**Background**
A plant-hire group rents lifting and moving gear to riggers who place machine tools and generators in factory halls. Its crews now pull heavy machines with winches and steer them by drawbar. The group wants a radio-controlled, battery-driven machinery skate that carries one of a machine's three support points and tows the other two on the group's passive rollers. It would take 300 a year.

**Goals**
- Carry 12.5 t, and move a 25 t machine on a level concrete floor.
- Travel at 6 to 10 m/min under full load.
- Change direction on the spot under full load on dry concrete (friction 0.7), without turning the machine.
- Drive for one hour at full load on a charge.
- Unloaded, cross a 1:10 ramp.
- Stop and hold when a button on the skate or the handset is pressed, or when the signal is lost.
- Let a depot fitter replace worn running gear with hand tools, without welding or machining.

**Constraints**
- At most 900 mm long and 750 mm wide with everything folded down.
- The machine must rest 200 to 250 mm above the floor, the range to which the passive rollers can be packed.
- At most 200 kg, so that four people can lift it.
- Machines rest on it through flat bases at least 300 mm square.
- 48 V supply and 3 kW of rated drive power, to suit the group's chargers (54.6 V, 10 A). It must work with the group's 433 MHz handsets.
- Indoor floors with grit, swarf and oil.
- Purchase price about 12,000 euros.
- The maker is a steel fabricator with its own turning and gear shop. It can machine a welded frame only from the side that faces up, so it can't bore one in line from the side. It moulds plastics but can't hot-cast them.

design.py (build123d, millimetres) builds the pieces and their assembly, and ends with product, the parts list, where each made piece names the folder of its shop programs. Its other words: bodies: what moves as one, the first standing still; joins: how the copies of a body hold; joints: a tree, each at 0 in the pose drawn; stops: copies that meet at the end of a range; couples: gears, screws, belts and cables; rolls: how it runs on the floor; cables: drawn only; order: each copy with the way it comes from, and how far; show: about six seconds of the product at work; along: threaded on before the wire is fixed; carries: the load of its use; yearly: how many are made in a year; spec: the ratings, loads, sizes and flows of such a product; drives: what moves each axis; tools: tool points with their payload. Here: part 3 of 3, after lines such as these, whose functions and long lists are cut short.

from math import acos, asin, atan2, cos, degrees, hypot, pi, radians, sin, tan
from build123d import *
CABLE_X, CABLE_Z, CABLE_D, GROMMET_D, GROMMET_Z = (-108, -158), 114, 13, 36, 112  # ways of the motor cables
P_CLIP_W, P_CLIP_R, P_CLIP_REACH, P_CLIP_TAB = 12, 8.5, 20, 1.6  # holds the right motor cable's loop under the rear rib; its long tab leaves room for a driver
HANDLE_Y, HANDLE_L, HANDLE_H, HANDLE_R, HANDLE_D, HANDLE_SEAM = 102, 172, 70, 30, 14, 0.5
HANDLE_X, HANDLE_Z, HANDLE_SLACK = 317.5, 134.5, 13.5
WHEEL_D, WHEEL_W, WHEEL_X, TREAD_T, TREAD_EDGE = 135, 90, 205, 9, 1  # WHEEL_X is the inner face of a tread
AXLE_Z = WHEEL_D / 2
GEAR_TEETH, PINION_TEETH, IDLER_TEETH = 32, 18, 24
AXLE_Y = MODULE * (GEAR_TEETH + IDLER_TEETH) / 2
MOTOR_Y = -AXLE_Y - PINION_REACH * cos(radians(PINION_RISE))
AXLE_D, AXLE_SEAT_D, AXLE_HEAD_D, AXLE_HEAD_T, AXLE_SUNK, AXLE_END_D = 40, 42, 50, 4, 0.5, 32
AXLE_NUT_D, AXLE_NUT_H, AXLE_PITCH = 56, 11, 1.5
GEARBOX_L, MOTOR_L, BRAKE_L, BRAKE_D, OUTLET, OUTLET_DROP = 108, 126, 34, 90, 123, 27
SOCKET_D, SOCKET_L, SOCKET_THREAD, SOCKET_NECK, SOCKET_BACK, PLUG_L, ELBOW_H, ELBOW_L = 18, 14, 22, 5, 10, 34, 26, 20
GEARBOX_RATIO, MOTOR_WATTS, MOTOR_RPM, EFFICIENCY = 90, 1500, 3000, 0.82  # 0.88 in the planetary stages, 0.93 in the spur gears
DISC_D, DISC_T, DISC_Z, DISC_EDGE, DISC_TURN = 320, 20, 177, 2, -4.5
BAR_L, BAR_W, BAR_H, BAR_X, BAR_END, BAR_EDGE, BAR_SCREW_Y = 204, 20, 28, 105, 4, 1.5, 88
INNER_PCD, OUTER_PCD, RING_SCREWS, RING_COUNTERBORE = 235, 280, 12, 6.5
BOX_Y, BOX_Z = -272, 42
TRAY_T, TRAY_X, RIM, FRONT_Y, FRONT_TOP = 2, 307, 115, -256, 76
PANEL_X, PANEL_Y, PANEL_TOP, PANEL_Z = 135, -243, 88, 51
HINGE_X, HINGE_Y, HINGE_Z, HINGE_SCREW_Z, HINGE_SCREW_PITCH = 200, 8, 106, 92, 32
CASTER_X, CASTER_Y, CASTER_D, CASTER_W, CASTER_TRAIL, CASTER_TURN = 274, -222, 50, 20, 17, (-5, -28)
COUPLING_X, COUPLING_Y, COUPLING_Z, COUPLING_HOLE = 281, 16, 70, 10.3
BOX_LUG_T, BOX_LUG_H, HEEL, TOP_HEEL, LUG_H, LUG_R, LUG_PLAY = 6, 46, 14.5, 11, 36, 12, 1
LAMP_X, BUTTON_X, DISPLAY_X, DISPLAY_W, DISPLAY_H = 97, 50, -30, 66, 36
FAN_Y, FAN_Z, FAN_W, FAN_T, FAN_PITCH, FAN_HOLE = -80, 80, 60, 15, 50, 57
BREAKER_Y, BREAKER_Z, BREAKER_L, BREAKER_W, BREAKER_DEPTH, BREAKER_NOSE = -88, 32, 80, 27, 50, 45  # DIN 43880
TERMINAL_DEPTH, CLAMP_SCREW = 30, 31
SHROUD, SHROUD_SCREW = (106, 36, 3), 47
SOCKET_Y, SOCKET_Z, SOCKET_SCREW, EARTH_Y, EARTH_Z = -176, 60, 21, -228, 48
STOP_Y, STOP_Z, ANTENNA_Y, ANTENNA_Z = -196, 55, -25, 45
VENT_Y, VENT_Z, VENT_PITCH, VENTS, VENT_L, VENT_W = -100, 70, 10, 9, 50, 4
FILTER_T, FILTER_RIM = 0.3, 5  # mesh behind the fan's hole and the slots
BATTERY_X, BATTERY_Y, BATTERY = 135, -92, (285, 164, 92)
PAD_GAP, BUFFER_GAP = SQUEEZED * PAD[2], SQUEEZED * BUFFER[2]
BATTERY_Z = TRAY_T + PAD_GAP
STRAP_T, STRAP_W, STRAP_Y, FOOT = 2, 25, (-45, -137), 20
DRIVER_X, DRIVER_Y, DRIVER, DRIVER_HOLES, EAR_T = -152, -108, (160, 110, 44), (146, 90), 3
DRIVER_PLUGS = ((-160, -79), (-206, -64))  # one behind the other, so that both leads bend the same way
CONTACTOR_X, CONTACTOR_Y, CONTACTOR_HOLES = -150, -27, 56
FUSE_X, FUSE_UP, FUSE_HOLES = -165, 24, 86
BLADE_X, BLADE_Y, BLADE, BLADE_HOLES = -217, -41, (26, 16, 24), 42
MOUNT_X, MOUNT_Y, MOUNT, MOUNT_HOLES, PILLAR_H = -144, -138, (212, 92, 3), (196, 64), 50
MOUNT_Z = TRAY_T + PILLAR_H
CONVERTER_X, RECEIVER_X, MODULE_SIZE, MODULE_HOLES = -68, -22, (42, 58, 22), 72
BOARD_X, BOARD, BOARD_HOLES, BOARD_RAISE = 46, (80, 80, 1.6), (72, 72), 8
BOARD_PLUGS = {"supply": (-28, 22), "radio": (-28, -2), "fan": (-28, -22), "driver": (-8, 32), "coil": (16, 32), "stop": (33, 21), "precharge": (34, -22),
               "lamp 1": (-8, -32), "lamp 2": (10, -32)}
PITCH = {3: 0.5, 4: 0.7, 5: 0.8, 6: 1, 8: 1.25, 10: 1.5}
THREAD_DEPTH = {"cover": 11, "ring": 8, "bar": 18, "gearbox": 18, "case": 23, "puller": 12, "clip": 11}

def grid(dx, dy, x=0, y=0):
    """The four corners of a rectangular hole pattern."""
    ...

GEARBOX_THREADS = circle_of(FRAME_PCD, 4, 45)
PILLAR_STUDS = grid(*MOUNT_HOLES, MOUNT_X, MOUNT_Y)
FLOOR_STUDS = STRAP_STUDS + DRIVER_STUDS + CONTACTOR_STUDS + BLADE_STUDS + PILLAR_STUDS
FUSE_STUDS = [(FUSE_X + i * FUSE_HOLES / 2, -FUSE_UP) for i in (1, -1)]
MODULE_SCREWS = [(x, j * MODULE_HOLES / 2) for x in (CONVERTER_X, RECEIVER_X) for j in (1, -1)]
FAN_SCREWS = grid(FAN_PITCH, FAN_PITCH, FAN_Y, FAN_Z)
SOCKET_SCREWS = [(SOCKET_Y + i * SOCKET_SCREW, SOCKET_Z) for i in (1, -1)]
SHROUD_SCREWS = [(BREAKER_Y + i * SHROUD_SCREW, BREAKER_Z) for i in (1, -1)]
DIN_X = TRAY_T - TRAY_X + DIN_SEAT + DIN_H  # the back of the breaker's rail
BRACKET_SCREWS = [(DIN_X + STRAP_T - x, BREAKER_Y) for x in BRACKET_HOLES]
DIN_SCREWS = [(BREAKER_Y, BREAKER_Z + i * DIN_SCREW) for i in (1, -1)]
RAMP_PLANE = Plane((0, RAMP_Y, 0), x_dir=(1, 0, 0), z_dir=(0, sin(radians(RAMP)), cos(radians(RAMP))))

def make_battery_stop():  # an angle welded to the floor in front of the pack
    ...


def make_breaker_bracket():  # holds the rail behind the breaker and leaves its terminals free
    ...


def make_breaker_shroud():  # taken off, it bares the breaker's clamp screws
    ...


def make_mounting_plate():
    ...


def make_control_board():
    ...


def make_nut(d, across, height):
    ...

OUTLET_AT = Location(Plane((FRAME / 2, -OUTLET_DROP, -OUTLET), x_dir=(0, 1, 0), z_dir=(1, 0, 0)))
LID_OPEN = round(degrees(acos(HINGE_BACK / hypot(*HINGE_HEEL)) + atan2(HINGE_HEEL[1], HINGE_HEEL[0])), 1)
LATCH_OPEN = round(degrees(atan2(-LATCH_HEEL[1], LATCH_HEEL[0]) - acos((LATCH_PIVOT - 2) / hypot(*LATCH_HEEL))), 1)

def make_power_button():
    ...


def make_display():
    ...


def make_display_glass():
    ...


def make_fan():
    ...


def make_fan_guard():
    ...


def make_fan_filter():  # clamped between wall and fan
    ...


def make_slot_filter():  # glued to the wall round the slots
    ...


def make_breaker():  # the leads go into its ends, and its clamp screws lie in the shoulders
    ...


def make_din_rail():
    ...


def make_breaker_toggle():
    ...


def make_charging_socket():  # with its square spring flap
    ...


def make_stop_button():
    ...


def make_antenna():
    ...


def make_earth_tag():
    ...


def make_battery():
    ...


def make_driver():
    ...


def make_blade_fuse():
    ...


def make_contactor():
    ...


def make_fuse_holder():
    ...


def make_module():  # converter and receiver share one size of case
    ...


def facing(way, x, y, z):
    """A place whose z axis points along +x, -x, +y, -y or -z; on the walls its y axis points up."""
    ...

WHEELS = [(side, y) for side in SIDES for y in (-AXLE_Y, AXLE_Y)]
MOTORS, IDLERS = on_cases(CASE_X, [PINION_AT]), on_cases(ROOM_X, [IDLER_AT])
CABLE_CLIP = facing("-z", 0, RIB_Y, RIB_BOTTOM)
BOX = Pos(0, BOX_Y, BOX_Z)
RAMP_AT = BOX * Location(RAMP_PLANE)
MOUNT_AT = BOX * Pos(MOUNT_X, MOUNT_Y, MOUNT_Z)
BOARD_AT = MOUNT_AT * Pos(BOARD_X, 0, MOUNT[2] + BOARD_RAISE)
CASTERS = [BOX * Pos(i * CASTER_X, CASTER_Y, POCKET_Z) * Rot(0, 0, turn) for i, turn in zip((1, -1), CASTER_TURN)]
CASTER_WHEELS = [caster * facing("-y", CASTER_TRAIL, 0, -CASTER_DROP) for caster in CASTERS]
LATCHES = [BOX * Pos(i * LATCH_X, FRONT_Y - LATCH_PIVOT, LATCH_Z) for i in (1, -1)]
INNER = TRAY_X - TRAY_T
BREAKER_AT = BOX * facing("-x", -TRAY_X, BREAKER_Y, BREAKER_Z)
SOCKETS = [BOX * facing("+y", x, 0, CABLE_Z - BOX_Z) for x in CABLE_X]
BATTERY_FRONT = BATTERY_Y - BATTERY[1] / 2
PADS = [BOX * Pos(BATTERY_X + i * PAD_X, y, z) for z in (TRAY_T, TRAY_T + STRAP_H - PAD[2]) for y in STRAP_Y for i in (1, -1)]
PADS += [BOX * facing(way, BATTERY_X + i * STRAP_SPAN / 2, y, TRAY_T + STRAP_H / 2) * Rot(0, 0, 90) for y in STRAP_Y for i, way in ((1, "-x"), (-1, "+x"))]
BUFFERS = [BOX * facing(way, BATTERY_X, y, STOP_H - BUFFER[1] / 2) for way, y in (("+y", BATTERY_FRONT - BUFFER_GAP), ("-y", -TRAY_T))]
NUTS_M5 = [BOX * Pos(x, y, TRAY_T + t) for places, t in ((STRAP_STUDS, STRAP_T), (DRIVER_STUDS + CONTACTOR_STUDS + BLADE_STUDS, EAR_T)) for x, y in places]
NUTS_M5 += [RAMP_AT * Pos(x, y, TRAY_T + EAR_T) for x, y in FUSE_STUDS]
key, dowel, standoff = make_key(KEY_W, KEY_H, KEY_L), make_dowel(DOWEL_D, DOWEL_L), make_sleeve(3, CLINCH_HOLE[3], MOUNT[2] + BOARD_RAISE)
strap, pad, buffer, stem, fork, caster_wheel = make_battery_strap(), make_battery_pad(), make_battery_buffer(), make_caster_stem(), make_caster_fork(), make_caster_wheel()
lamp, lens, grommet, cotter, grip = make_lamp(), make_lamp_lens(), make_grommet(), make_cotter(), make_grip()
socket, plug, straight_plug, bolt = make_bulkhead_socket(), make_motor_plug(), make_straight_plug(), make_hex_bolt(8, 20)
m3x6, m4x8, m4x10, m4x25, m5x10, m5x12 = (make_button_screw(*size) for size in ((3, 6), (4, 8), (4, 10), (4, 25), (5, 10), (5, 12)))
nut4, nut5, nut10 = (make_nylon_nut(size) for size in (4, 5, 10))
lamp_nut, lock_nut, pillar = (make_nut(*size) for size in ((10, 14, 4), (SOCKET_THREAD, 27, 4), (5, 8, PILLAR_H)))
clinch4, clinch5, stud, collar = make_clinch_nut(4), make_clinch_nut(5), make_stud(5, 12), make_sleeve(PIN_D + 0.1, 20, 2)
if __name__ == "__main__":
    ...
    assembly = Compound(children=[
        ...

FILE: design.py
        *[BOX * facing("-y", i * LAMP_X, PANEL_Y, PANEL_Z) * lamp for i in (1, -1)],  # Lamp
        *[BOX * facing("-y", i * LAMP_X, PANEL_Y, PANEL_Z) * lens for i in (1, -1)],  # Lamp lens
        *[BOX * facing("+y", i * LAMP_X, PANEL_Y + TRAY_T, PANEL_Z) * lamp_nut for i in (1, -1)],  # Lamp nut
        BOX * facing("-y", BUTTON_X, PANEL_Y, PANEL_Z) * make_power_button(),  # Power button-1
        BOX * facing("+y", BUTTON_X, PANEL_Y + TRAY_T, PANEL_Z) * make_nut(19, 22, 3),  # Button nut-1
        BOX * facing("-y", DISPLAY_X, PANEL_Y, PANEL_Z) * make_display(),  # Display-1
        BOX * facing("-y", DISPLAY_X, PANEL_Y, PANEL_Z) * make_display_glass(),  # Display glass-1
        BOX * facing("+x", -INNER, FAN_Y, FAN_Z) * make_fan_filter(),  # Fan filter-1
        BOX * facing("-x", INNER, VENT_Y, VENT_Z) * make_slot_filter(),  # Slot filter-1
        BOX * facing("+x", FILTER_T - INNER, FAN_Y, FAN_Z) * make_fan(),  # Fan-1
        BOX * facing("-x", -TRAY_X, FAN_Y, FAN_Z) * make_fan_guard(),  # Fan guard-1
        *[BOX * facing("-x", -TRAY_X - 1.6, y, z) * m4x25 for y, z in FAN_SCREWS],  # Fan screw
        *[BOX * facing("+x", FILTER_T + FAN_T - INNER, y, z) * nut4 for y, z in FAN_SCREWS],  # Small nut
        BOX * facing("+x", 1 - INNER, EARTH_Y, EARTH_Z) * nut4,  # Small nut-5
        BOX * facing("+x", -INNER, EARTH_Y, EARTH_Z) * make_earth_tag(),  # Earth tag-1
        BOX * facing("-x", -TRAY_X, EARTH_Y, EARTH_Z) * m4x10,  # Earth screw-1
        BREAKER_AT * make_breaker(),  # Breaker-1
        BREAKER_AT * make_breaker_toggle(),  # Breaker toggle-1
        BREAKER_AT * make_breaker_shroud(),  # Breaker shroud-1
        BOX * Pos(DIN_X + STRAP_T, BREAKER_Y, TRAY_T) * make_breaker_bracket(),  # Breaker bracket-1
        BOX * facing("-x", DIN_X, BREAKER_Y, BREAKER_Z) * make_din_rail(),  # Breaker rail-1
        *[BOX * Pos(x, y, TRAY_T + STRAP_T) * clinch4 for x, y in BRACKET_SCREWS],  # Bracket nut
        *[BOX * facing("+x", DIN_X + STRAP_T, y, z) * clinch4 for y, z in DIN_SCREWS],  # Bracket nut
        *[BOX * facing("+x", -INNER, y, z) * clinch4 for y, z in SHROUD_SCREWS + SOCKET_SCREWS],  # Shroud nut
        *[BOX * facing("-z", x, y, 0) * m4x8 for x, y in BRACKET_SCREWS],  # Small screw
        *[BOX * facing("-x", DIN_X - 1, y, z) * m4x8 for y, z in DIN_SCREWS],  # Small screw
        *[BOX * facing("-x", -TRAY_X - SHROUD[2], y, z) * m4x8 for y, z in SHROUD_SCREWS],  # Small screw
        *[MOUNT_AT * Pos(x, y, MOUNT[2] + EAR_T) * m4x8 for x, y in MODULE_SCREWS],  # Small screw
        *[BOX * facing("-x", -TRAY_X - EAR_T, y, z) * m4x8 for y, z in SOCKET_SCREWS],  # Small screw
        BOX * facing("-x", -TRAY_X, SOCKET_Y, SOCKET_Z) * make_charging_socket(),  # Charging socket-1
        *[place * socket for place in SOCKETS],  # Motor socket
        *[place * Pos(0, 0, SOCKET_NECK) * straight_plug for place in SOCKETS],  # Straight plug
        *[place * Rot(0, 0, 30) * lock_nut for place in SOCKETS],  # Lock nut
        BOX * facing("+x", TRAY_X, STOP_Y, STOP_Z) * make_stop_button(),  # Stop button-1
        BOX * facing("-x", INNER, STOP_Y, STOP_Z) * make_nut(22, 27, 4),  # Stop nut-1
        BOX * facing("+x", TRAY_X, ANTENNA_Y, ANTENNA_Z) * make_antenna(),  # Antenna-1
        BOX * facing("-x", INNER, ANTENNA_Y, ANTENNA_Z) * make_nut(6, 10, 3.2),  # Antenna nut-1
        *[BOX * Pos(x, y, 0) * stud for x, y in FLOOR_STUDS],  # Stud
        *[RAMP_AT * Pos(x, y, 0) * stud for x, y in FUSE_STUDS],  # Stud
        *[place * nut5 for place in NUTS_M5],  # Stud nut
        BOX * Pos(BATTERY_X, BATTERY_FRONT - BUFFER_GAP - STRAP_T, TRAY_T) * make_battery_stop(),  # Battery stop-1
        *[place * pad for place in PADS],  # Battery pad
        *[place * buffer for place in BUFFERS],  # Battery buffer
        BOX * Pos(BATTERY_X, BATTERY_Y, BATTERY_Z) * make_battery(),  # Battery-1
        *[BOX * Pos(BATTERY_X, y, TRAY_T) * strap for y in STRAP_Y],  # Battery strap
        BOX * Pos(DRIVER_X, DRIVER_Y, TRAY_T) * make_driver(),  # Driver-1
        *[BOX * Pos(x, y, TRAY_T + DRIVER[2]) * Rot(0, 0, -90) * plug for x, y in DRIVER_PLUGS],  # Motor plug
        *[place * OUTLET_AT * plug for place in MOTORS],  # Motor plug
        BOX * Pos(CONTACTOR_X, CONTACTOR_Y, TRAY_T) * make_contactor(),  # Contactor-1
        BOX * Pos(BLADE_X, BLADE_Y, TRAY_T) * make_blade_fuse(),  # Control fuse-1
        RAMP_AT * Pos(FUSE_X, -FUSE_UP, TRAY_T) * make_fuse_holder(),  # Fuse-1
        *[BOX * Pos(x, y, TRAY_T) * pillar for x, y in PILLAR_STUDS],  # Pillar
        MOUNT_AT * make_mounting_plate(),  # Mounting plate-1
        *[MOUNT_AT * facing("-z", x, y, 0) * clinch4 for x, y in MODULE_SCREWS],  # Module nut
        *[MOUNT_AT * Pos(x, y, MOUNT[2]) * m5x10 for x, y in grid(*MOUNT_HOLES)],  # Pillar screw
        MOUNT_AT * Pos(CONVERTER_X, 0, MOUNT[2]) * Rot(0, 0, 90) * make_module(),  # Converter-1
        MOUNT_AT * Pos(RECEIVER_X, 0, MOUNT[2]) * Rot(0, 0, 90) * make_module(),  # Receiver-1
        *[MOUNT_AT * Pos(x, y, 0) * standoff for x, y in grid(*BOARD_HOLES, BOARD_X)],  # Standoff
        BOARD_AT * make_control_board(),  # Control board-1
        *[BOARD_AT * Pos(x, y, BOARD[2]) * m3x6 for x, y in grid(*BOARD_HOLES)],  # Board screw
    ])


# ---------------------------------------------------------------- product
def copies(name, first, last=None):
    """Names of the copies first to last of a piece; with one number, 1 to it."""
    return [f"{name}-{k}" for k in (range(first, last + 1) if last else range(1, first + 1))]


def made(folder, material, finish):
    return {"folder": folder, "material": material, "finish": finish}


def bought(name, finish, grams, material="steel", threads=()):
    return {"bought": name, "finish": finish, "material": material, "grams": grams, **({"threads": list(threads)} if threads else {})}


def thread(male, d, pitch, z0, z1, at=(0, 0)):
    return {"male": male, "d": d, "pitch": pitch, "from": [*at, z0], "to": [*at, z1]}


def point(place):
    return [round(v, 3) for v in place.position]


def put(names, way, travel, **more):
    return {"put": [names] if isinstance(names, str) else names, "from": list(way), "travel": travel, **more}


def hinge_joint(name, on, at, axis, **more):
    return {"name": name, "type": "hinge", "on": on, "moves": name, "at": at, "axis": list(axis), **more}


S355, S235, STAINLESS, GEAR_STEEL = "structural steel S355", "mild steel S235", "stainless steel 304", "case-hardening steel 16MnCr5"
RED, BRUSHED, BLACK = "#d81824 paint", "stainless steel", "black plastic"
GEARMOTOR = "brushless DC gear motor 48 V 1500 W 3000 rpm with Hall sensors, spring brake and 90:1 planetary gearbox for 400 N m, 800 peak, frame 120, splined shaft 6x26x32"
TAPER, SLEWING = "tapered roller bearing 32008 X 40x68x19 with sealing ring", "crossed roller slewing ring 220x295x26, sealed, 370 kN static, tilting 22 kN m"
CASTER, HINGE, LATCH = "swivel castor 50 mm with M10 stem, 40 kg", "stainless torque hinge 3 N m with stop", "stainless over-centre toggle latch, weld-on"
LAMP, DISPLAY, BREAKER = "LED lamp 12 V 3 W, 23 mm with M10 stem", "battery gauge 48 V with LCD, snap-in", "DC circuit breaker 100 A 125 V, main switch"

PIECES = {
    "Side plate": made("side_plate", S355, RED), "Web": made("web", S355, RED), "Front plate": made("front_plate", S355, RED),
    "Rear plate": made("rear_plate", S355, RED), "Rib": made("rib", "structural steel S690QL", RED), "Roof": made("roof", S355, RED), "Deck": made("deck", S355, RED),
    "Chassis lug": made("chassis_lug", S355, RED), "Handle": made("handle", S235, RED), "Staple": made("staple", S235, RED),
    "Side cover": made("side_cover", STAINLESS, BRUSHED), "Shim": made("shim", STAINLESS, BRUSHED),
    "Gear plate": made("gear_plate", S355, "blackened steel"), "Gear cover": made("gear_cover", "aluminium 6061-T6", "aluminium"),
    "Outer housing": made("outer_housing", "steel C45", "blackened steel"),
    "Axle": made("axle", "alloy steel 42CrMo4", "steel"),
    "Wheel core": made("wheel_core", "steel C45", "blackened steel"), "Tread": made("tread", "TPU", "#c8401e plastic"),
    "Axle gear": made("axle_gear", GEAR_STEEL, "steel"), "Pinion": made("pinion", GEAR_STEEL, "steel"), "Idler": made("idler", GEAR_STEEL, "steel"),
    "Idler pin": made("idler_pin", GEAR_STEEL, "steel"), "Thrust washer": made("thrust_washer", "phosphor bronze", "bronze"),
    "Disc": made("disc", S355, "black paint"), "Load bar": made("load_bar", S355, "#aab0ba paint"), "Felt ring": made("felt_ring", "felt", "dark grey felt"),
    "Tray": made("tray", STAINLESS, BRUSHED), "Right corner": made("right_corner", STAINLESS, BRUSHED), "Left corner": made("left_corner", STAINLESS, BRUSHED),
    "Box lug": made("box_lug", STAINLESS, BRUSHED), "Doubler": made("doubler", STAINLESS, BRUSHED),
    "Coupling pin": made("coupling_pin", STAINLESS, BRUSHED), "Lid": made("lid", STAINLESS, BRUSHED),
    "Hinge rail": made("hinge_rail", STAINLESS, BRUSHED), "Gasket": made("gasket", "foam", "black foam"), "Information plate": made("information_plate", "aluminium 5052-H32", "black paint"),
    "Battery strap": made("battery_strap", STAINLESS, BRUSHED), "Battery stop": made("battery_stop", STAINLESS, BRUSHED),
    "Battery pad": made("battery_pad", "foam", "black foam"), "Battery buffer": made("battery_buffer", "foam", "black foam"),
    "Breaker bracket": made("breaker_bracket", STAINLESS, BRUSHED), "Breaker shroud": made("breaker_shroud", "ABS", "white plastic"),
    "Mounting plate": made("mounting_plate", "aluminium 5052-H32", "aluminium"), "Control board": made("control_board", "FR4", "green plastic"),
    "Gearbox": bought(GEARMOTOR, "dark grey paint", 4800, threads=[thread(False, 10, PITCH[10], 0, -THREAD_DEPTH["gearbox"], at) for at in GEARBOX_THREADS]),
    "Motor": bought(GEARMOTOR, "black paint", 4300, "aluminium"), "Gearbox shaft": bought(GEARMOTOR, "steel", 2200),
    "Rotor": bought(GEARMOTOR, "steel", 1600), "Brake": bought(GEARMOTOR, "zinc steel", 1100),
    "Bearing cone": bought(TAPER, "steel", 185), "Bearing cup": bought(TAPER, "steel", 85),
    "Outer ring": bought(SLEWING, "steel", 2550), "Inner ring": bought(SLEWING, "steel", 2550),
    "Needle bearing": bought("needle roller bearing NK 40/30 40x50x30", "steel", 125),
    "Inner pinion bearing": bought("drawn cup needle roller bearing HK 4016 40x47x16", "steel", 39),
    "Outer pinion bearing": bought("drawn cup needle roller bearing with closed end BK 4016 40x47x16", "steel", 51),
    "Shaft seal": bought("radial shaft seal with dust lip 85x100x9, NBR", "black rubber", 35, "rubber NBR"),
    "Axle key": bought("parallel key DIN 6885 A 14x9x50", "steel", 46),
    "Support ring": bought("support ring DIN 988 SS 40x50x2.5", "steel", 14), "Mounting washer": bought("hardened thick washer 10.5x20x4", "blackened steel", 7),
    "Axle nut": bought("self-locking bearing nut GUK M40x1.5", "zinc steel", 85, threads=[thread(False, AXLE_D, AXLE_PITCH, 0, AXLE_NUT_H)]),
    "Retaining ring": {**bought("retaining ring (circlip) DIN 471 80x2.5", "blackened steel", 27, "spring steel"), "flexible": True},
    "Relief valve": bought("grease relief vent plug M6, 0.3 bar", "zinc steel", 3, threads=[thread(True, 6, PITCH[6], 0, -5.5)]),
    "Grease nipple": bought("grease nipple DIN 71412 A M6", "zinc steel", 3, threads=[thread(True, 6, PITCH[6], 0, -5.5)]),
    "Caster stem": bought(CASTER, "zinc steel", 70, threads=[thread(True, 10, PITCH[10], 0, 15)]),
    "Caster fork": bought(CASTER, "black paint", 70), "Caster wheel": bought(CASTER, "black rubber", 40, "PA6"),
    "Hinge body": bought(HINGE, BRUSHED, 60, STAINLESS), "Hinge leaf": bought(HINGE, BRUSHED, 15, STAINLESS),
    "Latch base": bought(LATCH, "chrome", 16, STAINLESS), "Latch lever": bought(LATCH, "chrome", 28, STAINLESS),
    "Latch strike": bought("stainless strike plate, weld-on", "chrome", 6, STAINLESS),
    "Cotter": {**bought("spring cotter clip (R-clip) 2 x 60 with finger ring", "zinc steel", 3, "spring steel"), "flexible": True},
    "Pin collar": bought("stainless shim ring 10x20x2", BRUSHED, 3.6, STAINLESS),
    "Grip": bought("rubber grip cap 10 x 22", "black rubber", 2, "rubber"), "Grommet": bought("rubber cable grommet 36 x 32", "black rubber", 4, "rubber"),
    "Cable clip": bought("cushioned P-clip for a 13 mm cable, 12 wide", "zinc steel", 8),
    "Battery": bought("lithium battery pack 48 V 40 Ah, 13S8P, 160 A peak, with BMS protection and thermistor", "blue plastic", 9500, "PVC"),
    "Driver": bought("dual-channel brushless motor driver 48 V 2 x 80 A with brake outputs, enable and brake-release inputs, fault output and stall trip", "aluminium", 1100, "aluminium"),
    "Motor plug": bought("keyed hybrid elbow plug, 3 x 80 A and 7 signal pins", BLACK, 60, "PA6"),
    "Straight plug": bought("keyed hybrid plug, 3 x 80 A and 7 signal pins", BLACK, 45, "PA6"),
    "Motor socket": bought("keyed hybrid panel socket M22, rear-mounted, 3 x 80 A and 7 signal pins", BLACK, 35, "PA6", [thread(True, SOCKET_THREAD, 1.5, -TRAY_T, SOCKET_NECK)]),
    "Control fuse": bought("blade fuse 3 A 58 V in its holder", BLACK, 15, "PA6"),
    "Contactor": bought("DC contactor 48 V 150 A with auxiliary contact, coil 12 V 5 W", BLACK, 220, "PBT-GF30"),
    "Fuse": bought("bolt-down fuse 100 A 58 V in its holder", BLACK, 70, "PBT-GF30"),
    "Converter": bought("DC-DC converter module 48 V to 12 V 5 A, common minus, fused", "aluminium", 110, "aluminium"),
    "Receiver": bought("radio receiver module 433 MHz 12 V, serial output and monitored stop relay", "dark grey plastic", 60, "ABS"),
    "Antenna": bought("elbow antenna 433 MHz with M6 bulkhead", BLACK, 12, "ABS", [thread(True, 6, PITCH[6], 0, -9)]),
    "Breaker": bought(BREAKER, "white plastic", 200, "PA6"), "Breaker toggle": bought(BREAKER, "#2f6fb8 plastic", 3, "PA6"),
    "Breaker rail": bought("top-hat rail TS 35 x 7.5, 30 long", "zinc steel", 10),
    "Fan": bought("fan 60 x 15, 12 V 2 W", BLACK, 40, "PBT-GF30"), "Fan guard": bought("wire finger guard for a 60 mm fan", "chrome", 10),
    "Fan filter": bought("stainless filter mesh, openings 0.25, wire 0.16, cut to 60 x 60 with four 4.5 holes", BRUSHED, 3, STAINLESS),
    "Slot filter": bought("stainless filter mesh, openings 0.25, wire 0.16, cut to 94 x 60", BRUSHED, 4.5, STAINLESS),
    "Lamp": bought(LAMP, "black paint", 14, "aluminium", [thread(True, 10, 1, 0, -14)]), "Lamp lens": bought(LAMP, "white plastic", 1, "PC"),
    "Display": bought(DISPLAY, BLACK, 28, "ABS"), "Display glass": bought(DISPLAY, "#b4e0f5 plastic", 3, "glass"),
    "Power button": bought("latching push switch 19 mm, 48 V 5 A", "chrome", 20, STAINLESS, [thread(True, 19, 1, 0, -14)]),
    "Stop button": bought("emergency stop switch 22 mm, latching, normally closed, 5 A", "red plastic", 35, "PA6", [thread(True, 22, 1.5, 0, -14)]),
    "Charging socket": bought("keyed charging socket with cap and two-hole flange, 60 V 15 A", BLACK, 25, "PA6"),
    "Earth tag": bought("crimp ring terminal M4", "brass", 1.5, "brass"),
    "Lock nut": bought("panel nut M22x1.5", BLACK, 3, "PA6", [thread(False, SOCKET_THREAD, 1.5, 0, 4)]),
    "Lamp nut": bought("panel nut M10x1", "chrome", 3, "brass", [thread(False, 10, 1, 0, 4)]),
    "Button nut": bought("panel nut M19x1", "chrome", 3, "brass", [thread(False, 19, 1, 0, 3)]),
    "Stop nut": bought("panel nut M22x1.5", BLACK, 3, "PA6", [thread(False, 22, 1.5, 0, 4)]),
    "Pillar": bought("hexagon spacer M5 x 50, tapped through", "brass", 16, "brass", [thread(False, 5, PITCH[5], 0, PILLAR_H)]),
    **{name: {"bought": size, "finish": BRUSHED} for name, size in {
        "Cover screw": "ISO7380 M5x10", "Hinge screw": "ISO7380 M5x12", "Fan screw": "ISO7380 M4x25", "Earth screw": "ISO7380 M4x10", "Small screw": "ISO7380 M4x8"}.items()},
    **{name: {"bought": size} for name, size in {
        "Housing bolt": "ISO4017 M8x20", "Gearbox screw": "ISO10642 M10x30", "Bar screw": "ISO10642 M8x25", "Ring screw": "ISO4762 M6x25",
        "Case screw": "ISO10642 M8x35", "End screw": "ISO4762 M8x50", "Mounting screw": "ISO4762 M10x30", "Pillar screw": "ISO7380 M5x10",
        "Board screw": "ISO7380 M3x6", "Small nut": "ISO10511 M4", "Stud nut": "ISO7040 M5", "Caster nut": "ISO7040 M10",
        "Antenna nut": "ISO4035 M6", "Module nut": "CLINCH M4", "Dowel": "ISO2338 10x24", "Standoff": "STANDOFF M3x11", "Clip screw": "ISO7380 M5x10"}.items()},
    **{name: {"bought": size, "material": "hardened stainless steel", "finish": BRUSHED} for name, size in {  # the grade that is made to clinch in 304 sheet
        "Hinge nut": "CLINCH M5", "Bracket nut": "CLINCH M4", "Shroud nut": "CLINCH M4", "Stud": "STUD M5x12"}.items()},
}

X, Y, Z, XN, YN, ZN = (1, 0, 0), (0, 1, 0), (0, 0, 1), (-1, 0, 0), (0, -1, 0), (0, 0, -1)
SIDE_NAMES = ("right", "left")
WHEEL_NAMES = ("right front wheel", "right rear wheel", "left rear wheel", "left front wheel")  # the driven one of each side first
HANDLE_NAMES = ("right front handle", "right rear handle", "left rear handle", "left front handle")
RATIO = GEARBOX_RATIO * GEAR_TEETH / PINION_TEETH
RATED_NM = 60 * MOTOR_WATTS / (2 * pi * MOTOR_RPM) * RATIO * EFFICIENCY
RISE = round(degrees(atan2(BOX_LUG_H / 2, TOP_HEEL) - acos(COUPLING_Y / hypot(TOP_HEEL, BOX_LUG_H / 2))), 1)

BODIES = {
    "chassis": ["Deck-1"],  # with the coupling pins, which hang by their grips and can rock a little in their lugs
    "turntable": ["Disc-1", "Inner ring-1", *copies("Ring screw", RING_SCREWS + 1, 2 * RING_SCREWS), *copies("Load bar", 2), *copies("Bar screw", 4)],
    "box": [c for name, n in {
        "Tray": 1, "Right corner": 1, "Left corner": 1, "Box lug": 2, "Doubler": 2, "Hinge body": 2, "Hinge screw": 4, "Hinge nut": 4, "Latch base": 2,
        "Caster stem": 2, "Caster nut": 2, "Lamp": 2, "Lamp lens": 2, "Lamp nut": 2, "Power button": 1, "Button nut": 1, "Display": 1,
        "Display glass": 1, "Fan": 1, "Fan guard": 1, "Fan filter": 1, "Slot filter": 1, "Fan screw": 4, "Small nut": 5, "Earth tag": 1, "Earth screw": 1, "Breaker": 1,
        "Breaker toggle": 1, "Breaker shroud": 1, "Breaker bracket": 1, "Breaker rail": 1, "Bracket nut": 4, "Shroud nut": 4, "Small screw": 12,
        "Charging socket": 1, "Motor socket": 2, "Straight plug": 2, "Lock nut": 2, "Battery stop": 1, "Battery buffer": 2,
        "Stop button": 1, "Stop nut": 1, "Antenna": 1, "Antenna nut": 1, "Stud": 18, "Stud nut": 14, "Battery pad": 12, "Battery": 1,
        "Battery strap": 2, "Driver": 1, "Motor plug": 2, "Contactor": 1, "Fuse": 1, "Control fuse": 1, "Module nut": 4, "Pillar": 4, "Mounting plate": 1, "Pillar screw": 4,
        "Converter": 1, "Receiver": 1, "Standoff": 4, "Control board": 1, "Board screw": 4}.items() for c in copies(name, n)],
    "lid": ["Lid-1", "Hinge rail-1", "Gasket-1", *copies("Information plate", 2), *copies("Hinge leaf", 2), *copies("Latch strike", 2)],
}
JOINTS = [
    hinge_joint("turntable", "chassis", [0, 0, DISC_Z], Z),
    hinge_joint("box", "chassis", point(BOX * Pos(0, COUPLING_Y, COUPLING_Z)), X, range=[-RISE, 0]),  # it also sinks 3.8 degrees into a dip of the floor
    hinge_joint("lid", "box", point(BOX * Pos(0, HINGE_Y, HINGE_Z)), XN, range=[0, LID_OPEN], holds_by=["Hinge body-1", "Hinge leaf-1"],
                after={f"{side} latch": LATCH_OPEN for side in SIDE_NAMES}),
]
STOPS = [{"joint": "box", "at": -RISE, "between": ["Box lug-1", "Front plate-1"]}]  # on a level floor the casters stop it downward
STOPS += [{"joint": "lid", "at": 0, "between": ["Gasket-1", "Tray-1"]}, {"joint": "lid", "at": LID_OPEN, "between": ["Hinge leaf-1", "Hinge body-1"]}]
JOINS = [[a, b, "weld"] for a, b in [  # MAG on the frame, upside down on a flat table; TIG on the box
    *[("Roof-1", p) for p in [*copies("Rib", 2), *copies("Web", 2), *copies("Side plate", 2), "Front plate-1", "Rear plate-1", "Deck-1"]],
    *[(r, p) for r in copies("Rib", 2) for p in copies("Web", 2) + copies("Side plate", 2)],
    *[(p, e) for p in ["Deck-1", *copies("Side plate", 2)] for e in ("Front plate-1", "Rear plate-1")],
    *[(c, "Front plate-1") for c in copies("Chassis lug", 4)],
    *[(f"Staple-{k + 1}", f"Side plate-{k // 4 + 1}") for k in range(8)],
    *[(c, "Tray-1") for c in ["Right corner-1", "Left corner-1", "Battery stop-1", *copies("Box lug", 2), *copies("Doubler", 2)]], *zip(copies("Box lug", 2), copies("Doubler", 2)),
    *zip(copies("Pin collar", 2), copies("Coupling pin", 2)),
    ("Latch base-1", "Right corner-1"), ("Latch base-2", "Left corner-1"),
    *[(c, "Hinge rail-1") for c in copies("Hinge leaf", 2)], *[(c, "Lid-1") for c in ["Hinge rail-1", *copies("Latch strike", 2)]]]]
JOINS += [[a, b, "press"] for a, b in [
    *[(c, "Front plate-1") for c in copies("Grommet", 2)], *zip(copies("Bearing cup", 8), 2 * copies("Axle gear", 4)), *zip(copies("Wheel core", 4), copies("Axle gear", 4)),
    *[(f"{piece}-{k}", f"Gear plate-{k}") for k in (1, 2) for piece in ("Idler pin", "Dowel", "Inner pinion bearing")], *zip(copies("Outer pinion bearing", 2), copies("Gear cover", 2)),
    *[(f"{piece}-{n}", f"{seat}-{(n + 1) // 2}") for n in (1, 2, 3, 4) for piece, seat in (("Axle", "Gear plate"), ("Shaft seal", "Gear cover"))],
    *zip(copies("Needle bearing", 2), copies("Idler", 2)), *zip(copies("Grip", 2), copies("Coupling pin", 2)),
    *[(c, "Tray-1") for c in copies("Stud", 18) + copies("Hinge nut", 4) + copies("Shroud nut", 4)], *[(c, "Breaker bracket-1") for c in copies("Bracket nut", 4)],
    *[(c, "Mounting plate-1") for c in copies("Standoff", 4) + copies("Module nut", 4)],
    *zip(copies("Motor plug", 4), ("Driver-1", "Driver-1", "Motor-1", "Motor-2")), *zip(copies("Straight plug", 2), copies("Motor socket", 2))]]  # the plugs lock by a bayonet ring
STRAP_PADS = {f"Battery strap-{k}": [f"Battery pad-{n + 2 * k}" for n in (3, 4, 7, 8)] for k in (1, 2)}
JOINS += [[a, b, "glue"] for a, b in [
    *[(c, f"Web-{k // 4 + 1}") for k, c in enumerate(copies("Shim", 8))],
    ("Slot filter-1", "Tray-1"), ("Felt ring-1", "Deck-1"), ("Gasket-1", "Lid-1"), *[(c, "Lid-1") for c in copies("Information plate", 2)], *[(c, "Tray-1") for c in copies("Battery pad", 4)],
    *[(c, strap) for strap, pads in STRAP_PADS.items() for c in pads], *zip(copies("Battery buffer", 2), ("Battery stop-1", "Tray-1")),
    *zip(copies("Lamp lens", 2), copies("Lamp", 2)), ("Display glass-1", "Display-1")]]  # lens and glass come bonded in
JOINS += [[a, b, "snap"] for a, b in [("Display-1", "Tray-1"), ("Breaker-1", "Breaker rail-1"), *zip(copies("Cotter", 2), copies("Coupling pin", 2)),
                                      *zip(copies("Retaining ring", 4), copies("Axle gear", 4))]]
JOINS += [[a, b, "overmould"] for a, b in zip(copies("Tread", 4), copies("Wheel core", 4))]
COUPLES, DRIVES = [], []
for k, (name, (side, y)) in enumerate(zip(WHEEL_NAMES, WHEELS), 1):
    BODIES[name] = [f"{piece}-{k}" for piece in ("Axle gear", "Axle key", "Wheel core", "Tread", "Retaining ring", "Bearing cup")] + [f"Bearing cup-{k + 4}"]
    JOINTS.append(hinge_joint(name, "chassis", point(side * Pos(WHEEL_X + WHEEL_W / 2, y, AXLE_Z)), X))
for k, (name, (side, y)) in enumerate(zip(HANDLE_NAMES, WHEELS), 1):
    BODIES[name] = [f"Handle-{k}"]
    JOINTS.append(hinge_joint(name, "chassis", point(side * Pos(HANDLE_X, HANDLE_Y * y / AXLE_Y, HANDLE_Z)), YN if k < 3 else Y, slack=True))
for k, side in enumerate(SIDE_NAMES, 1):
    driven, other = WHEEL_NAMES[2 * k - 2:2 * k]
    BODIES.update({
        f"{side} idler": [f"Idler-{k}", f"Needle bearing-{k}"], f"{side} rotor": [f"Rotor-{k}"], f"{side} latch": [f"Latch lever-{k}"],
        f"{side} pinion": [f"Gearbox shaft-{k}", f"Pinion-{k}"], f"{side} swivel": [f"Caster fork-{k}"], f"{side} caster": [f"Caster wheel-{k}"]})
    JOINTS += [
        hinge_joint(f"{side} idler", "chassis", point(IDLERS[k - 1]), X), hinge_joint(f"{side} pinion", "chassis", point(MOTORS[k - 1]), X),
        hinge_joint(f"{side} rotor", "chassis", point(MOTORS[k - 1] * Pos(0, 0, -GEARBOX_L - MOTOR_L / 2)), X),
        hinge_joint(f"{side} swivel", "box", point(CASTERS[k - 1]), Z),
        hinge_joint(f"{side} caster", f"{side} swivel", point(CASTER_WHEELS[k - 1]), [round(v, 6) for v in Plane(CASTER_WHEELS[k - 1]).z_dir]),
        hinge_joint(f"{side} latch", "box", point(LATCHES[k - 1]), X, range=[0, LATCH_OPEN], holds_by=[f"Latch base-{k}", f"Latch lever-{k}"])]
    STOPS += [{"joint": f"{side} latch", "at": LATCH_OPEN, "between": [f"Latch lever-{k}", f"Latch base-{k}"]}]
    COUPLES += [
        {"follows": f"{side} pinion", "drive": driven, "ratio": -GEAR_TEETH / PINION_TEETH, "between": [f"Pinion-{k}", f"Axle gear-{2 * k - 1}"]},
        {"follows": f"{side} rotor", "drive": f"{side} pinion", "ratio": GEARBOX_RATIO, "between": [f"Rotor-{k}", f"Gearbox shaft-{k}"], "unit": True},
        {"follows": f"{side} idler", "drive": driven, "ratio": -GEAR_TEETH / IDLER_TEETH, "between": [f"Idler-{k}", f"Axle gear-{2 * k - 1}"]},
        {"follows": other, "drive": f"{side} idler", "ratio": -IDLER_TEETH / GEAR_TEETH, "between": [f"Axle gear-{2 * k}", f"Idler-{k}"]}]
    DRIVES.append({"joint": driven, "by": [f"Motor-{k}", f"Rotor-{k}"], "rated": int(RATED_NM), "peak": int(2 * RATED_NM), "speed": round(6 * MOTOR_RPM / RATIO), "brake": True})

# The frame is welded, machined and painted before anything else goes in: the ring's seat from above, and from below, in one set-up, the eight seats of the drives.
# Screws without a nylon nut go in with threadlocker, which also seals those that end in a gear case.
# A hanging handle or latch loop is swung up out of the way
OUTWARD = ((1, X, XN), (2, XN, X))
ORDER = [put("Roof-1", Z, 10), put(copies("Rib", 2), ZN, 30), put(copies("Web", 2), ZN, 80), put("Front plate-1", YN, 30), put("Rear plate-1", Y, 30)]
for k, out, inward in OUTWARD:
    ORDER += [{"group": f"side {k}", "steps": [put(f"Side plate-{k}", Z, 10), put(copies("Handle", 2 * k - 1, 2 * k), out, 30), put(copies("Staple", 4 * k - 3, 4 * k), out, 50)]},
              put(f"@side {k}", out, 30)]
ORDER += [
    put(copies("Chassis lug", 4), YN, 30), put("Deck-1", Z, 30), put(copies("Grommet", 2), YN, 20),
    put(["Outer ring-1", "Inner ring-1"], Z, 30), put(copies("Ring screw", RING_SCREWS), Z, 40), put("Felt ring-1", Z, 20),
    {"group": "table", "steps": [put("Disc-1", Z, 10), put(copies("Load bar", 2), Z, 10), put(copies("Bar screw", 4), ZN, 40)]},
    put("@table", Z, 30), put(copies("Ring screw", RING_SCREWS + 1, 2 * RING_SCREWS), ZN, 110)]
# Each side's drive is built, set, greased and run on the bench, and then lifted into the frame as one.
for k, out, inward in OUTWARD:
    a, b, across = 2 * k - 1, 2 * k, (0, out[0], 0)
    ORDER += [{"group": f"hub {n}", "steps": [put(f"Axle gear-{n}", Z, 10), put(f"Bearing cup-{n}", inward, 30), put(f"Bearing cup-{n + 4}", out, 30)]} for n in (a, b)]
    ORDER += [{"group": f"wheel {n}", "steps": [put(f"Wheel core-{n}", Z, 10), put(f"Tread-{n}", out, 100)]} for n in (a, b)]
    ORDER += [
        {"group": f"wheels {k}", "steps": [
            put(f"Gear cover-{k}", Z, 10), put([*copies("Shaft seal", a, b), f"Outer pinion bearing-{k}"], inward, 60), put([f"Grease nipple-{k}", f"Relief valve-{k}"], out, 15),
            *[step for n in (a, b) for step in (put(f"@hub {n}", inward, 150), put(f"Axle key-{n}", across, 20), put(f"@wheel {n}", out, 100), put(f"Retaining ring-{n}", out, 20))]]},
        {"group": f"idler {k}", "steps": [put(f"Idler-{k}", Z, 10), put(f"Needle bearing-{k}", out, 40)]},
        {"group": f"drive {k}", "steps": [
            put(f"Gear plate-{k}", Z, 10), put([f"Inner pinion bearing-{k}", f"Idler pin-{k}", f"Dowel-{k}"], out, 20), put(copies("Axle", a, b), inward, 190),
            put([f"{piece}-{k}" for piece in ("Gearbox", "Motor", "Brake", "Rotor", "Gearbox shaft")], inward, 60), put(copies("Gearbox screw", 4 * k - 3, 4 * k), out, 40),
            put(f"Pinion-{k}", out, 60), put(f"Thrust washer-{a}", out, 50), put(f"@idler {k}", out, 50), put(f"Thrust washer-{b}", out, 20),
            put(copies("Support ring", a, b), out, 170), put(copies("Bearing cone", a, b), out, 170), put(f"@wheels {k}", out, 170),
            put(copies("Case screw", 5 * k - 4, 5 * k), inward, 40), put(copies("End screw", a, b), out, 70),
            put(copies("Bearing cone", a + 4, b + 4), out, 60), put(copies("Axle nut", a, b), out, 40),  # the nuts are set to 0.05 of end float
            put(copies("Outer housing", a, b), out, 25), put(f"Motor plug-{k + 2}", across, 20)]},
        put(copies("Shim", 4 * k - 3, 4 * k), out, 10),  # picked with a gauge that stands on the machined seats, and stuck to the web
        put(f"@drive {k}", ZN, 160, aside={f"Handle-{n}": [0, HANDLE_SLACK if n in (1, 4) else -HANDLE_SLACK, 0] for n in (a, b)}),
        put(copies("Mounting washer", 8 * k - 7, 8 * k), inward, 10), put(copies("Mounting screw", 8 * k - 7, 8 * k), inward, 35), put(copies("Housing bolt", 4 * k - 3, 4 * k), out, 40)]
ORDER += [
    put("Cable clip-1", ZN, 20), put("Clip screw-1", ZN, 15), put(copies("Side cover", 2), Z, 30), put(copies("Cover screw", 4), Z, 15),
    {"group": "battery box", "steps": [
        put("Tray-1", Z, 10), put(["Right corner-1", "Left corner-1"], Z, 130), put(copies("Box lug", 2), Y, 20), put(copies("Doubler", 2), YN, 20), put("Battery stop-1", Z, 20),
        put(copies("Latch base", 2) + copies("Latch lever", 2), YN, 20),
        put(copies("Stud", 16), ZN, 20), put(copies("Stud", 17, 18), [round(-v, 6) for v in RAMP_PLANE.z_dir], 20), put(copies("Hinge nut", 4), YN, 10),
        put(copies("Shroud nut", 4), X, 10),
        {"group": "bracket", "steps": [put("Breaker bracket-1", Z, 10), put(copies("Bracket nut", 2), Z, 10), put(copies("Bracket nut", 3, 4), X, 10),
                                       put("Breaker rail-1", XN, 10), put(copies("Small screw", 3, 4), XN, 20)]},
        put("@bracket", Z, 120), put(copies("Small screw", 2), ZN, 15),
        put(copies("Caster stem", 2) + copies("Caster fork", 2) + copies("Caster wheel", 2), ZN, 50), put(copies("Caster nut", 2), Z, 20),
        put("Slot filter-1", XN, 20), put("Fan filter-1", X, 20), put("Fan-1", X, 20), put("Fan guard-1", XN, 10), put(copies("Fan screw", 4), XN, 30), put(copies("Small nut", 4), X, 12),
        put("Earth screw-1", XN, 15), put("Earth tag-1", X, 12), put("Small nut-5", X, 12), put("Charging socket-1", XN, 25), put(copies("Small screw", 11, 12), XN, 15),
        put(["Breaker-1", "Breaker toggle-1"], XN, 60), put("Breaker shroud-1", XN, 35), put(copies("Small screw", 5, 6), XN, 15),
        put(copies("Lamp", 2) + copies("Lamp lens", 2), YN, 20), put(copies("Lamp nut", 2), Y, 18), put("Power button-1", YN, 35), put("Button nut-1", Y, 32),
        put(["Display-1", "Display glass-1"], YN, 25), put("Stop button-1", X, 45), put("Stop nut-1", XN, 40), put("Antenna-1", X, 15), put("Antenna nut-1", XN, 12),
        put("Fuse-1", [round(v, 6) for v in RAMP_PLANE.z_dir], 20), put(copies("Stud nut", 13, 14), [round(v, 6) for v in RAMP_PLANE.z_dir], 15),
        put(["Driver-1", "Contactor-1", "Control fuse-1"], Z, 20), put(copies("Stud nut", 5, 12), Z, 15), put(copies("Pillar", 4), Z, 20),
        put(copies("Motor socket", 2), YN, 25), put(copies("Lock nut", 2), Y, 25), put(copies("Straight plug", 2), Y, 20),
        {"group": "controls", "steps": [put("Mounting plate-1", Z, 10), put(copies("Standoff", 4) + copies("Module nut", 4), ZN, 15), put(["Converter-1", "Receiver-1"], Z, 10),
                                        put(copies("Small screw", 7, 10), Z, 15), put("Control board-1", Z, 10), put(copies("Board screw", 4), Z, 12)]},
        put("@controls", Z, 80), put(copies("Pillar screw", 4), Z, 15), put(copies("Motor plug", 2), Z, 25),
        put(copies("Battery pad", 4), Z, 10), put("Battery buffer-1", Y, 10), put("Battery buffer-2", YN, 10), put("Battery-1", Z, 130),
        *[step for strap, pads in STRAP_PADS.items() for step in ({"group": strap.lower(), "steps": [put(strap, Z, 10), put(pads[:2], ZN, 20), put(pads[2], XN, 10), put(pads[3], X, 10)]},
                                                                  put(f"@{strap.lower()}", Z, 130))],
        put(copies("Stud nut", 4), Z, 15),
        {"group": "cover", "steps": [put("Lid-1", Z, 10), put("Hinge rail-1", ZN, 10), put(copies("Hinge body", 2) + copies("Hinge leaf", 2), ZN, 20), put(copies("Latch strike", 2), YN, 10),
                                     put("Gasket-1", ZN, 20), put(copies("Information plate", 2), Z, 10)]},
        put("@cover", Z, 80, aside={c: [0, -15, 0] for c in copies("Latch lever", 2)}), put(copies("Hinge screw", 4), Y, 25)]},
    put("@battery box", YN, 60),
    *[step for k, out, inward in OUTWARD for step in (
        {"group": f"pin {k}", "steps": [put(f"Coupling pin-{k}", Z, 10), put(f"Pin collar-{k}", inward, 45), put(f"Grip-{k}", ZN, 30)]}, put(f"@pin {k}", out, 70), put(f"Cotter-{k}", ZN, 25))],
]


def cable(d, finish, *rows):
    """A cable inside the box, through (x, y, z, direction) in the box's own coordinates."""
    return {"d": d, "finish": finish, "through": [["box", point(BOX * Pos(x, y, z)), list(way)] for x, y, z, way in rows]}


def from_board(name, height, way):
    """The first three rows of a lead that rises from a plug of the control board and turns toward way."""
    x, y, z = MOUNT_X + BOARD_X + BOARD_PLUGS[name][0], MOUNT_Y + BOARD_PLUGS[name][1], MOUNT_Z + MOUNT[2] + BOARD_RAISE + BOARD[2]
    return (x, y, z, Z), (x, y, height - 12, Z), (x + 12 * way[0], y + 12 * way[1], height, way)


def motor_cable(k, *rows):
    """From the plug on a motor along rows and through the front plate to its plug on the box. Its slack lets the box be drawn forward and unplugged."""
    tail, plug = MOTORS[k] * OUTLET_AT * Pos(0, ELBOW_L, ELBOW_H), SOCKETS[k] * Pos(0, 0, SOCKET_NECK + PLUG_L)
    through = [["chassis", point(tail), list((X, XN)[k])], *[["chassis", list(at), list(way)] for at, way in rows], ["box", point(plug), list(YN)]]
    return {"d": CABLE_D, "finish": "black rubber", "through": through}


def driver_lead(x, plug):
    """From a wall socket round a quarter turn to its plug on the driver: three loose phase wires and the Hall and brake cable. The bend gives as the plug is lifted."""
    z, (tail, y), cores = CABLE_Z - BOX_Z, (plug[0] + ELBOW_L, plug[1]), zip((PHASE, PHASE, PHASE, HALL), grid(HALL, HALL))
    return [cable(size, BLACK_LEAD, (x + u, -SOCKET_BACK, z + v, YN), (x + u, y + x - tail, z + v, YN), (tail, y - u, z + v, XN)) for size, (u, v) in cores]


POWER, PHASE, HALL, SIGNAL, RED_LEAD, BLACK_LEAD = 8.5, 5, 6, 3, "red plastic", "black rubber"
FUSE_Y, FUSE_Z = tuple(RAMP_PLANE.from_local_coords((0, -FUSE_UP, 24)))[1:]
BATTERY_END, TERMINAL_X = BATTERY_X - BATTERY[0] / 2, TERMINAL_DEPTH - INNER
CONVERTER_AT, RECEIVER_AT, MODULE_TOP, DRIVER_TOP = MOUNT_X + CONVERTER_X, MOUNT_X + RECEIVER_X, MOUNT_Z + MOUNT[2] + MODULE_SIZE[2], TRAY_T + DRIVER[2]
UNDER_RIBS, OVER_BRAKE, CLIMB = 60, 140, (0, -0.36, 0.93)
THROUGH_CLIP = [(point(CABLE_CLIP * Pos(x, P_CLIP_REACH, P_CLIP_R)), XN) for x in (34, 0, -53)]
CABLES = [
    motor_cable(0, ((74, -30, UNDER_RIBS + 6), (0, 0.99, 0.14)), *THROUGH_CLIP, ((-101, -38, UNDER_RIBS), YN), ((-104, -100, 98), CLIMB),
                ((-104, MOTOR_Y, OVER_BRAKE), YN)),
    motor_cable(1, ((-71, 70, UNDER_RIBS), XN), ((-116, 26, UNDER_RIBS), YN), ((-116, -31, UNDER_RIBS + 3), YN), ((-116, -92, 102), CLIMB), ((-120, -152, OVER_BRAKE), (-0.2, -0.98, 0))),
    *[core for x, plug in zip(CABLE_X, DRIVER_PLUGS) for core in driver_lead(x, plug)],
    cable(POWER, RED_LEAD, (10, BATTERY_FRONT, FUSE_Z, YN), (-18, FUSE_Y, FUSE_Z, XN), (FUSE_X + 30, FUSE_Y, FUSE_Z, XN)),  # battery to fuse
    cable(POWER, RED_LEAD, (FUSE_X - 30, FUSE_Y, FUSE_Z, XN), (-238, FUSE_Y, 41, XN), (TERMINAL_X, -168, 41, Y), (TERMINAL_X, BREAKER_Y - BREAKER_L / 2 + 7, BREAKER_Z, Y)),  # fuse to breaker
    cable(POWER, RED_LEAD, (TERMINAL_X, BREAKER_Y + BREAKER_L / 2 - 7, BREAKER_Z, Y), (-243, -20, 40, (0.98, 0, 0.2)), (CONTACTOR_X - 16, CONTACTOR_Y, 53, X)),  # breaker to contactor
    cable(POWER, RED_LEAD, (CONTACTOR_X + 16, CONTACTOR_Y, 53, X), (-100, DRIVER_Y + DRIVER[1] / 2, 38, (0, -0.9, -0.4))),  # contactor to driver
    cable(POWER, BLACK_LEAD, (BATTERY_END, -116, 30, XN), (DRIVER_X + DRIVER[0] / 2 - 15, -116, 30, XN)),  # battery minus to driver
    cable(6, BLACK_LEAD, (20 - TRAY_X, SOCKET_Y, SOCKET_Z, X), (-220, -197, 64, X), (0, -197, 62, X), (22, BATTERY_FRONT, 62, Y)),  # charging lead
    cable(SIGNAL, RED_LEAD, (CONTACTOR_X - 15, CONTACTOR_Y - 3, 52, XN), (-186, BLADE_Y, 36, (-0.3, -0.2, -0.93)),
          (BLADE_X + BLADE[0] / 2, BLADE_Y, 20, XN)),  # breaker's side of the contactor to control fuse
    cable(SIGNAL, RED_LEAD, (BLADE_X - BLADE[0] / 2, BLADE_Y, 20, XN), (-242, BLADE_Y - 3, 34, Z), (-238, -52, 80, (0.3, -0.3, 0.9)), (-182, -95, 102, YN), (-180, -170, 100, YN),
          (-150, -203, 90, X), (25, -192, 72, X), (BUTTON_X - 4, PANEL_Y + 28, PANEL_Z + 2, YN)),  # control fuse to power button
    cable(SIGNAL, RED_LEAD, (BUTTON_X + 4, PANEL_Y + 28, PANEL_Z, Y), (BUTTON_X + 4, -200, 66, Z), (36, -208, 84, XN), (-185, -208, 76, XN),
          (CONVERTER_AT + 8, MOUNT_Y - MODULE_SIZE[1] / 2, 70, Y)),  # power button to converter
    cable(SIGNAL, BLACK_LEAD, (CONVERTER_AT + 10, MOUNT_Y + MODULE_SIZE[1] / 2, 70, Y), (CONVERTER_AT + 10, -85, DRIVER_TOP, ZN)),  # converter minus
    cable(SIGNAL, BLACK_LEAD, (DISPLAY_X, PANEL_Y + 18, PANEL_Z, Y), (DISPLAY_X - 14, -211, 54, XN), (-195, -212, 68, XN), (CONVERTER_AT - 8, MOUNT_Y - MODULE_SIZE[1] / 2, 70, Y)),  # gauge
    cable(4, BLACK_LEAD, *from_board("supply", 94, XN), (CONVERTER_AT + 15, -116, 94, XN), (CONVERTER_AT, -116, MODULE_TOP, ZN)),
    cable(SIGNAL, BLACK_LEAD, *from_board("radio", 92, XN), (RECEIVER_AT + 12, -140, 92, XN), (RECEIVER_AT, -140, MODULE_TOP, ZN)),
    cable(SIGNAL, BLACK_LEAD, *from_board("fan", 90, XN), (-240, -156, 90, XN), (FAN_T / 2 - INNER, FAN_Y - FAN_W / 2, 88, Y)),
    cable(5, BLACK_LEAD, *from_board("driver", 86, (0.6, 0.8, 0)), (-93, -80, 70, ZN), (-93, -80, DRIVER_TOP, ZN)),
    cable(SIGNAL, BLACK_LEAD, *from_board("coil", 86, Y), (-82, -50, 60, (0, 0.7, -0.7)), (-105, -16, 30, XN), (CONTACTOR_X + 20, -16, 30, XN)),
    cable(SIGNAL, BLACK_LEAD, *from_board("stop", 102, X), (-30, -160, 102, (0.6, -0.8, 0)), (20, -186, 96, X), (215, STOP_Y, 62, X), (TRAY_X - 36, STOP_Y, STOP_Z, X)),
    cable(SIGNAL, RED_LEAD, *from_board("precharge", 96, YN), (-82, -184, 96, XN), (-185, -186, 84, XN),
          (CONVERTER_AT + 14, MOUNT_Y - MODULE_SIZE[1] / 2, 70, Y)),  # 48 V to the precharge relay
    cable(SIGNAL, RED_LEAD, *from_board("precharge", 108, Y), (-65, -110, 108, Y), (-120, -45, 96, (-0.6, 0.6, -0.5)),
          (CONTACTOR_X + 11, CONTACTOR_Y, 58, ZN)),  # and on to the driver's side of the contactor
    cable(SIGNAL, BLACK_LEAD, *from_board("lamp 1", 84, YN), (-101, -200, 68, (0, -0.4, -0.9)), (-LAMP_X, PANEL_Y + 14, PANEL_Z, YN)),
    cable(SIGNAL, BLACK_LEAD, *from_board("lamp 2", 88, YN), (-70, -200, 94, X), (70, -200, 80, X), (LAMP_X, PANEL_Y + 14, PANEL_Z, YN)),
    cable(SIGNAL, BLACK_LEAD, (TRAY_X - 9, ANTENNA_Y, ANTENNA_Z, XN), (287, ANTENNA_Y, 57, Z), (287, ANTENNA_Y, 93, Z), (272, ANTENNA_Y, 108, XN), (20, -22, 108, XN),
          (-130, -100, 108, (-0.9, -0.4, 0)), (RECEIVER_AT, -122, MODULE_TOP, ZN)),  # antenna
    cable(SIGNAL, "green plastic", (3 - INNER, EARTH_Y, EARTH_Z + 14, Z), (-290, -215, 80, (0.7, 0.7, 0)), (-250, -110, 75, (0.2, 0.98, 0)), (-229, -85, 66, (0.9, 0, -0.4)), (-212, -85, DRIVER_TOP, ZN)),  # bonds the driver's case
]


def drive(way, swivel, rolled):
    move = {"roll": way}
    for side, turn in zip(SIDE_NAMES, CASTER_TURN):
        move.update({f"{side} swivel": swivel - turn, f"{side} caster": round(degrees(2 * rolled / CASTER_D))})
    return move


SHOW = [
    {"light": True, "seconds": 0.3},
    {"move": drive(60, 90, 60), "seconds": 0.6}, {"move": drive(400, 90, 400), "seconds": 1.6},
    {"move": {"turntable": 180}, "seconds": 1.4},
    {"move": drive(340, 270, 460), "seconds": 0.6}, {"move": drive(0, 270, 800), "seconds": 1.6},
    {"move": {f"{side} latch": LATCH_OPEN for side in SIDE_NAMES}, "seconds": 0.3}, {"move": {"lid": LID_OPEN}, "seconds": 0.8}]

product = {
    "name": "Radio-controlled machinery moving skate",
    "yearly": 300,
    "pieces": PIECES,
    "bodies": BODIES,
    "joins": JOINS,
    "joints": JOINTS,
    "stops": STOPS,
    "couples": COUPLES,
    "drives": DRIVES,
    "tools": [{"on": "Disc-1", "at": [0, 0, DISC_Z + DISC_T + BAR_H], "payload_kg": 12500}],
    "rolls": {"along": list(YN), "wheels": [[name, f"Tread-{k}"] for k, name in enumerate(WHEEL_NAMES, 1)]},
    "carries": [{"on": copies("Load bar", 2), "newtons": 122600}],
    # 48 V rail: battery, 70 A rated and 140 A peak, through fuse, breaker and contactor to the driver, in 16 mm2; its minus goes straight to the driver.
    #   Each motor, its Hall sensors (5 V from the driver) and its brake (48 V, 0.5 A, from the driver): one hybrid cable, 3 x 6 + 7 x 0.5 mm2, plugged at motor and box wall,
    #   and from there to the driver's plug a ready-made lead of loose silicone wires.
    #   The charging socket goes to the battery's charge port, 54.6 V and 10 A. The gauge hangs on the converter's input.
    #   Precharge: from the converter's input through J10, the slow 200 mA fuse F1, the diode D6, K1 and 68 ohms to the driver, 0.8 A at most. The controller measures
    #   pack and link, closes the contactor when the link has 90%, and then drops K1; if it hasn't after 1.5 s, it drops K1 and stays off. F1 blows if K1 sticks on a shorted driver.
    #   D6 keeps the link from feeding the converter, so the power button cuts the 12 V rail, and contactor and enable with it.
    # 12 V rail: converter, 5 A, fed after the breaker through the 3 A control fuse and the power button, to J1 of the control board, which takes 1.2 A.
    #   Receiver: J2. Speed and direction of both channels, enable, brake release and the driver's fault line: J3. Fan: Q2, J6. Lamps: Q3, J7 and J8.
    #   Stop loop: the stop button on J4 and the receiver's stop relay on J2, in series, feed K1 (Q4), the driver's enable (Q5, Q6) and the contactor's coil (Q1, J5).
    #   Either one opens all three, with no program in between; the controller's switches lie in series with the loop, and it reads the contactor's auxiliary contact on J5.
    #   The driver is enabled only once the contactor has closed. It lifts the brakes only with enable and release, and the controller takes release away at every standstill or fault.
    # 5 V rail: U1 on the control board, 20 mA, for its controller.
    "cables": CABLES,
    "order": ORDER,
    "show": SHOW,
    "spec": {"size": [790, 670, 225], "grams": 182000, "volts": 48, "watts": 2 * MOTOR_WATTS},
}
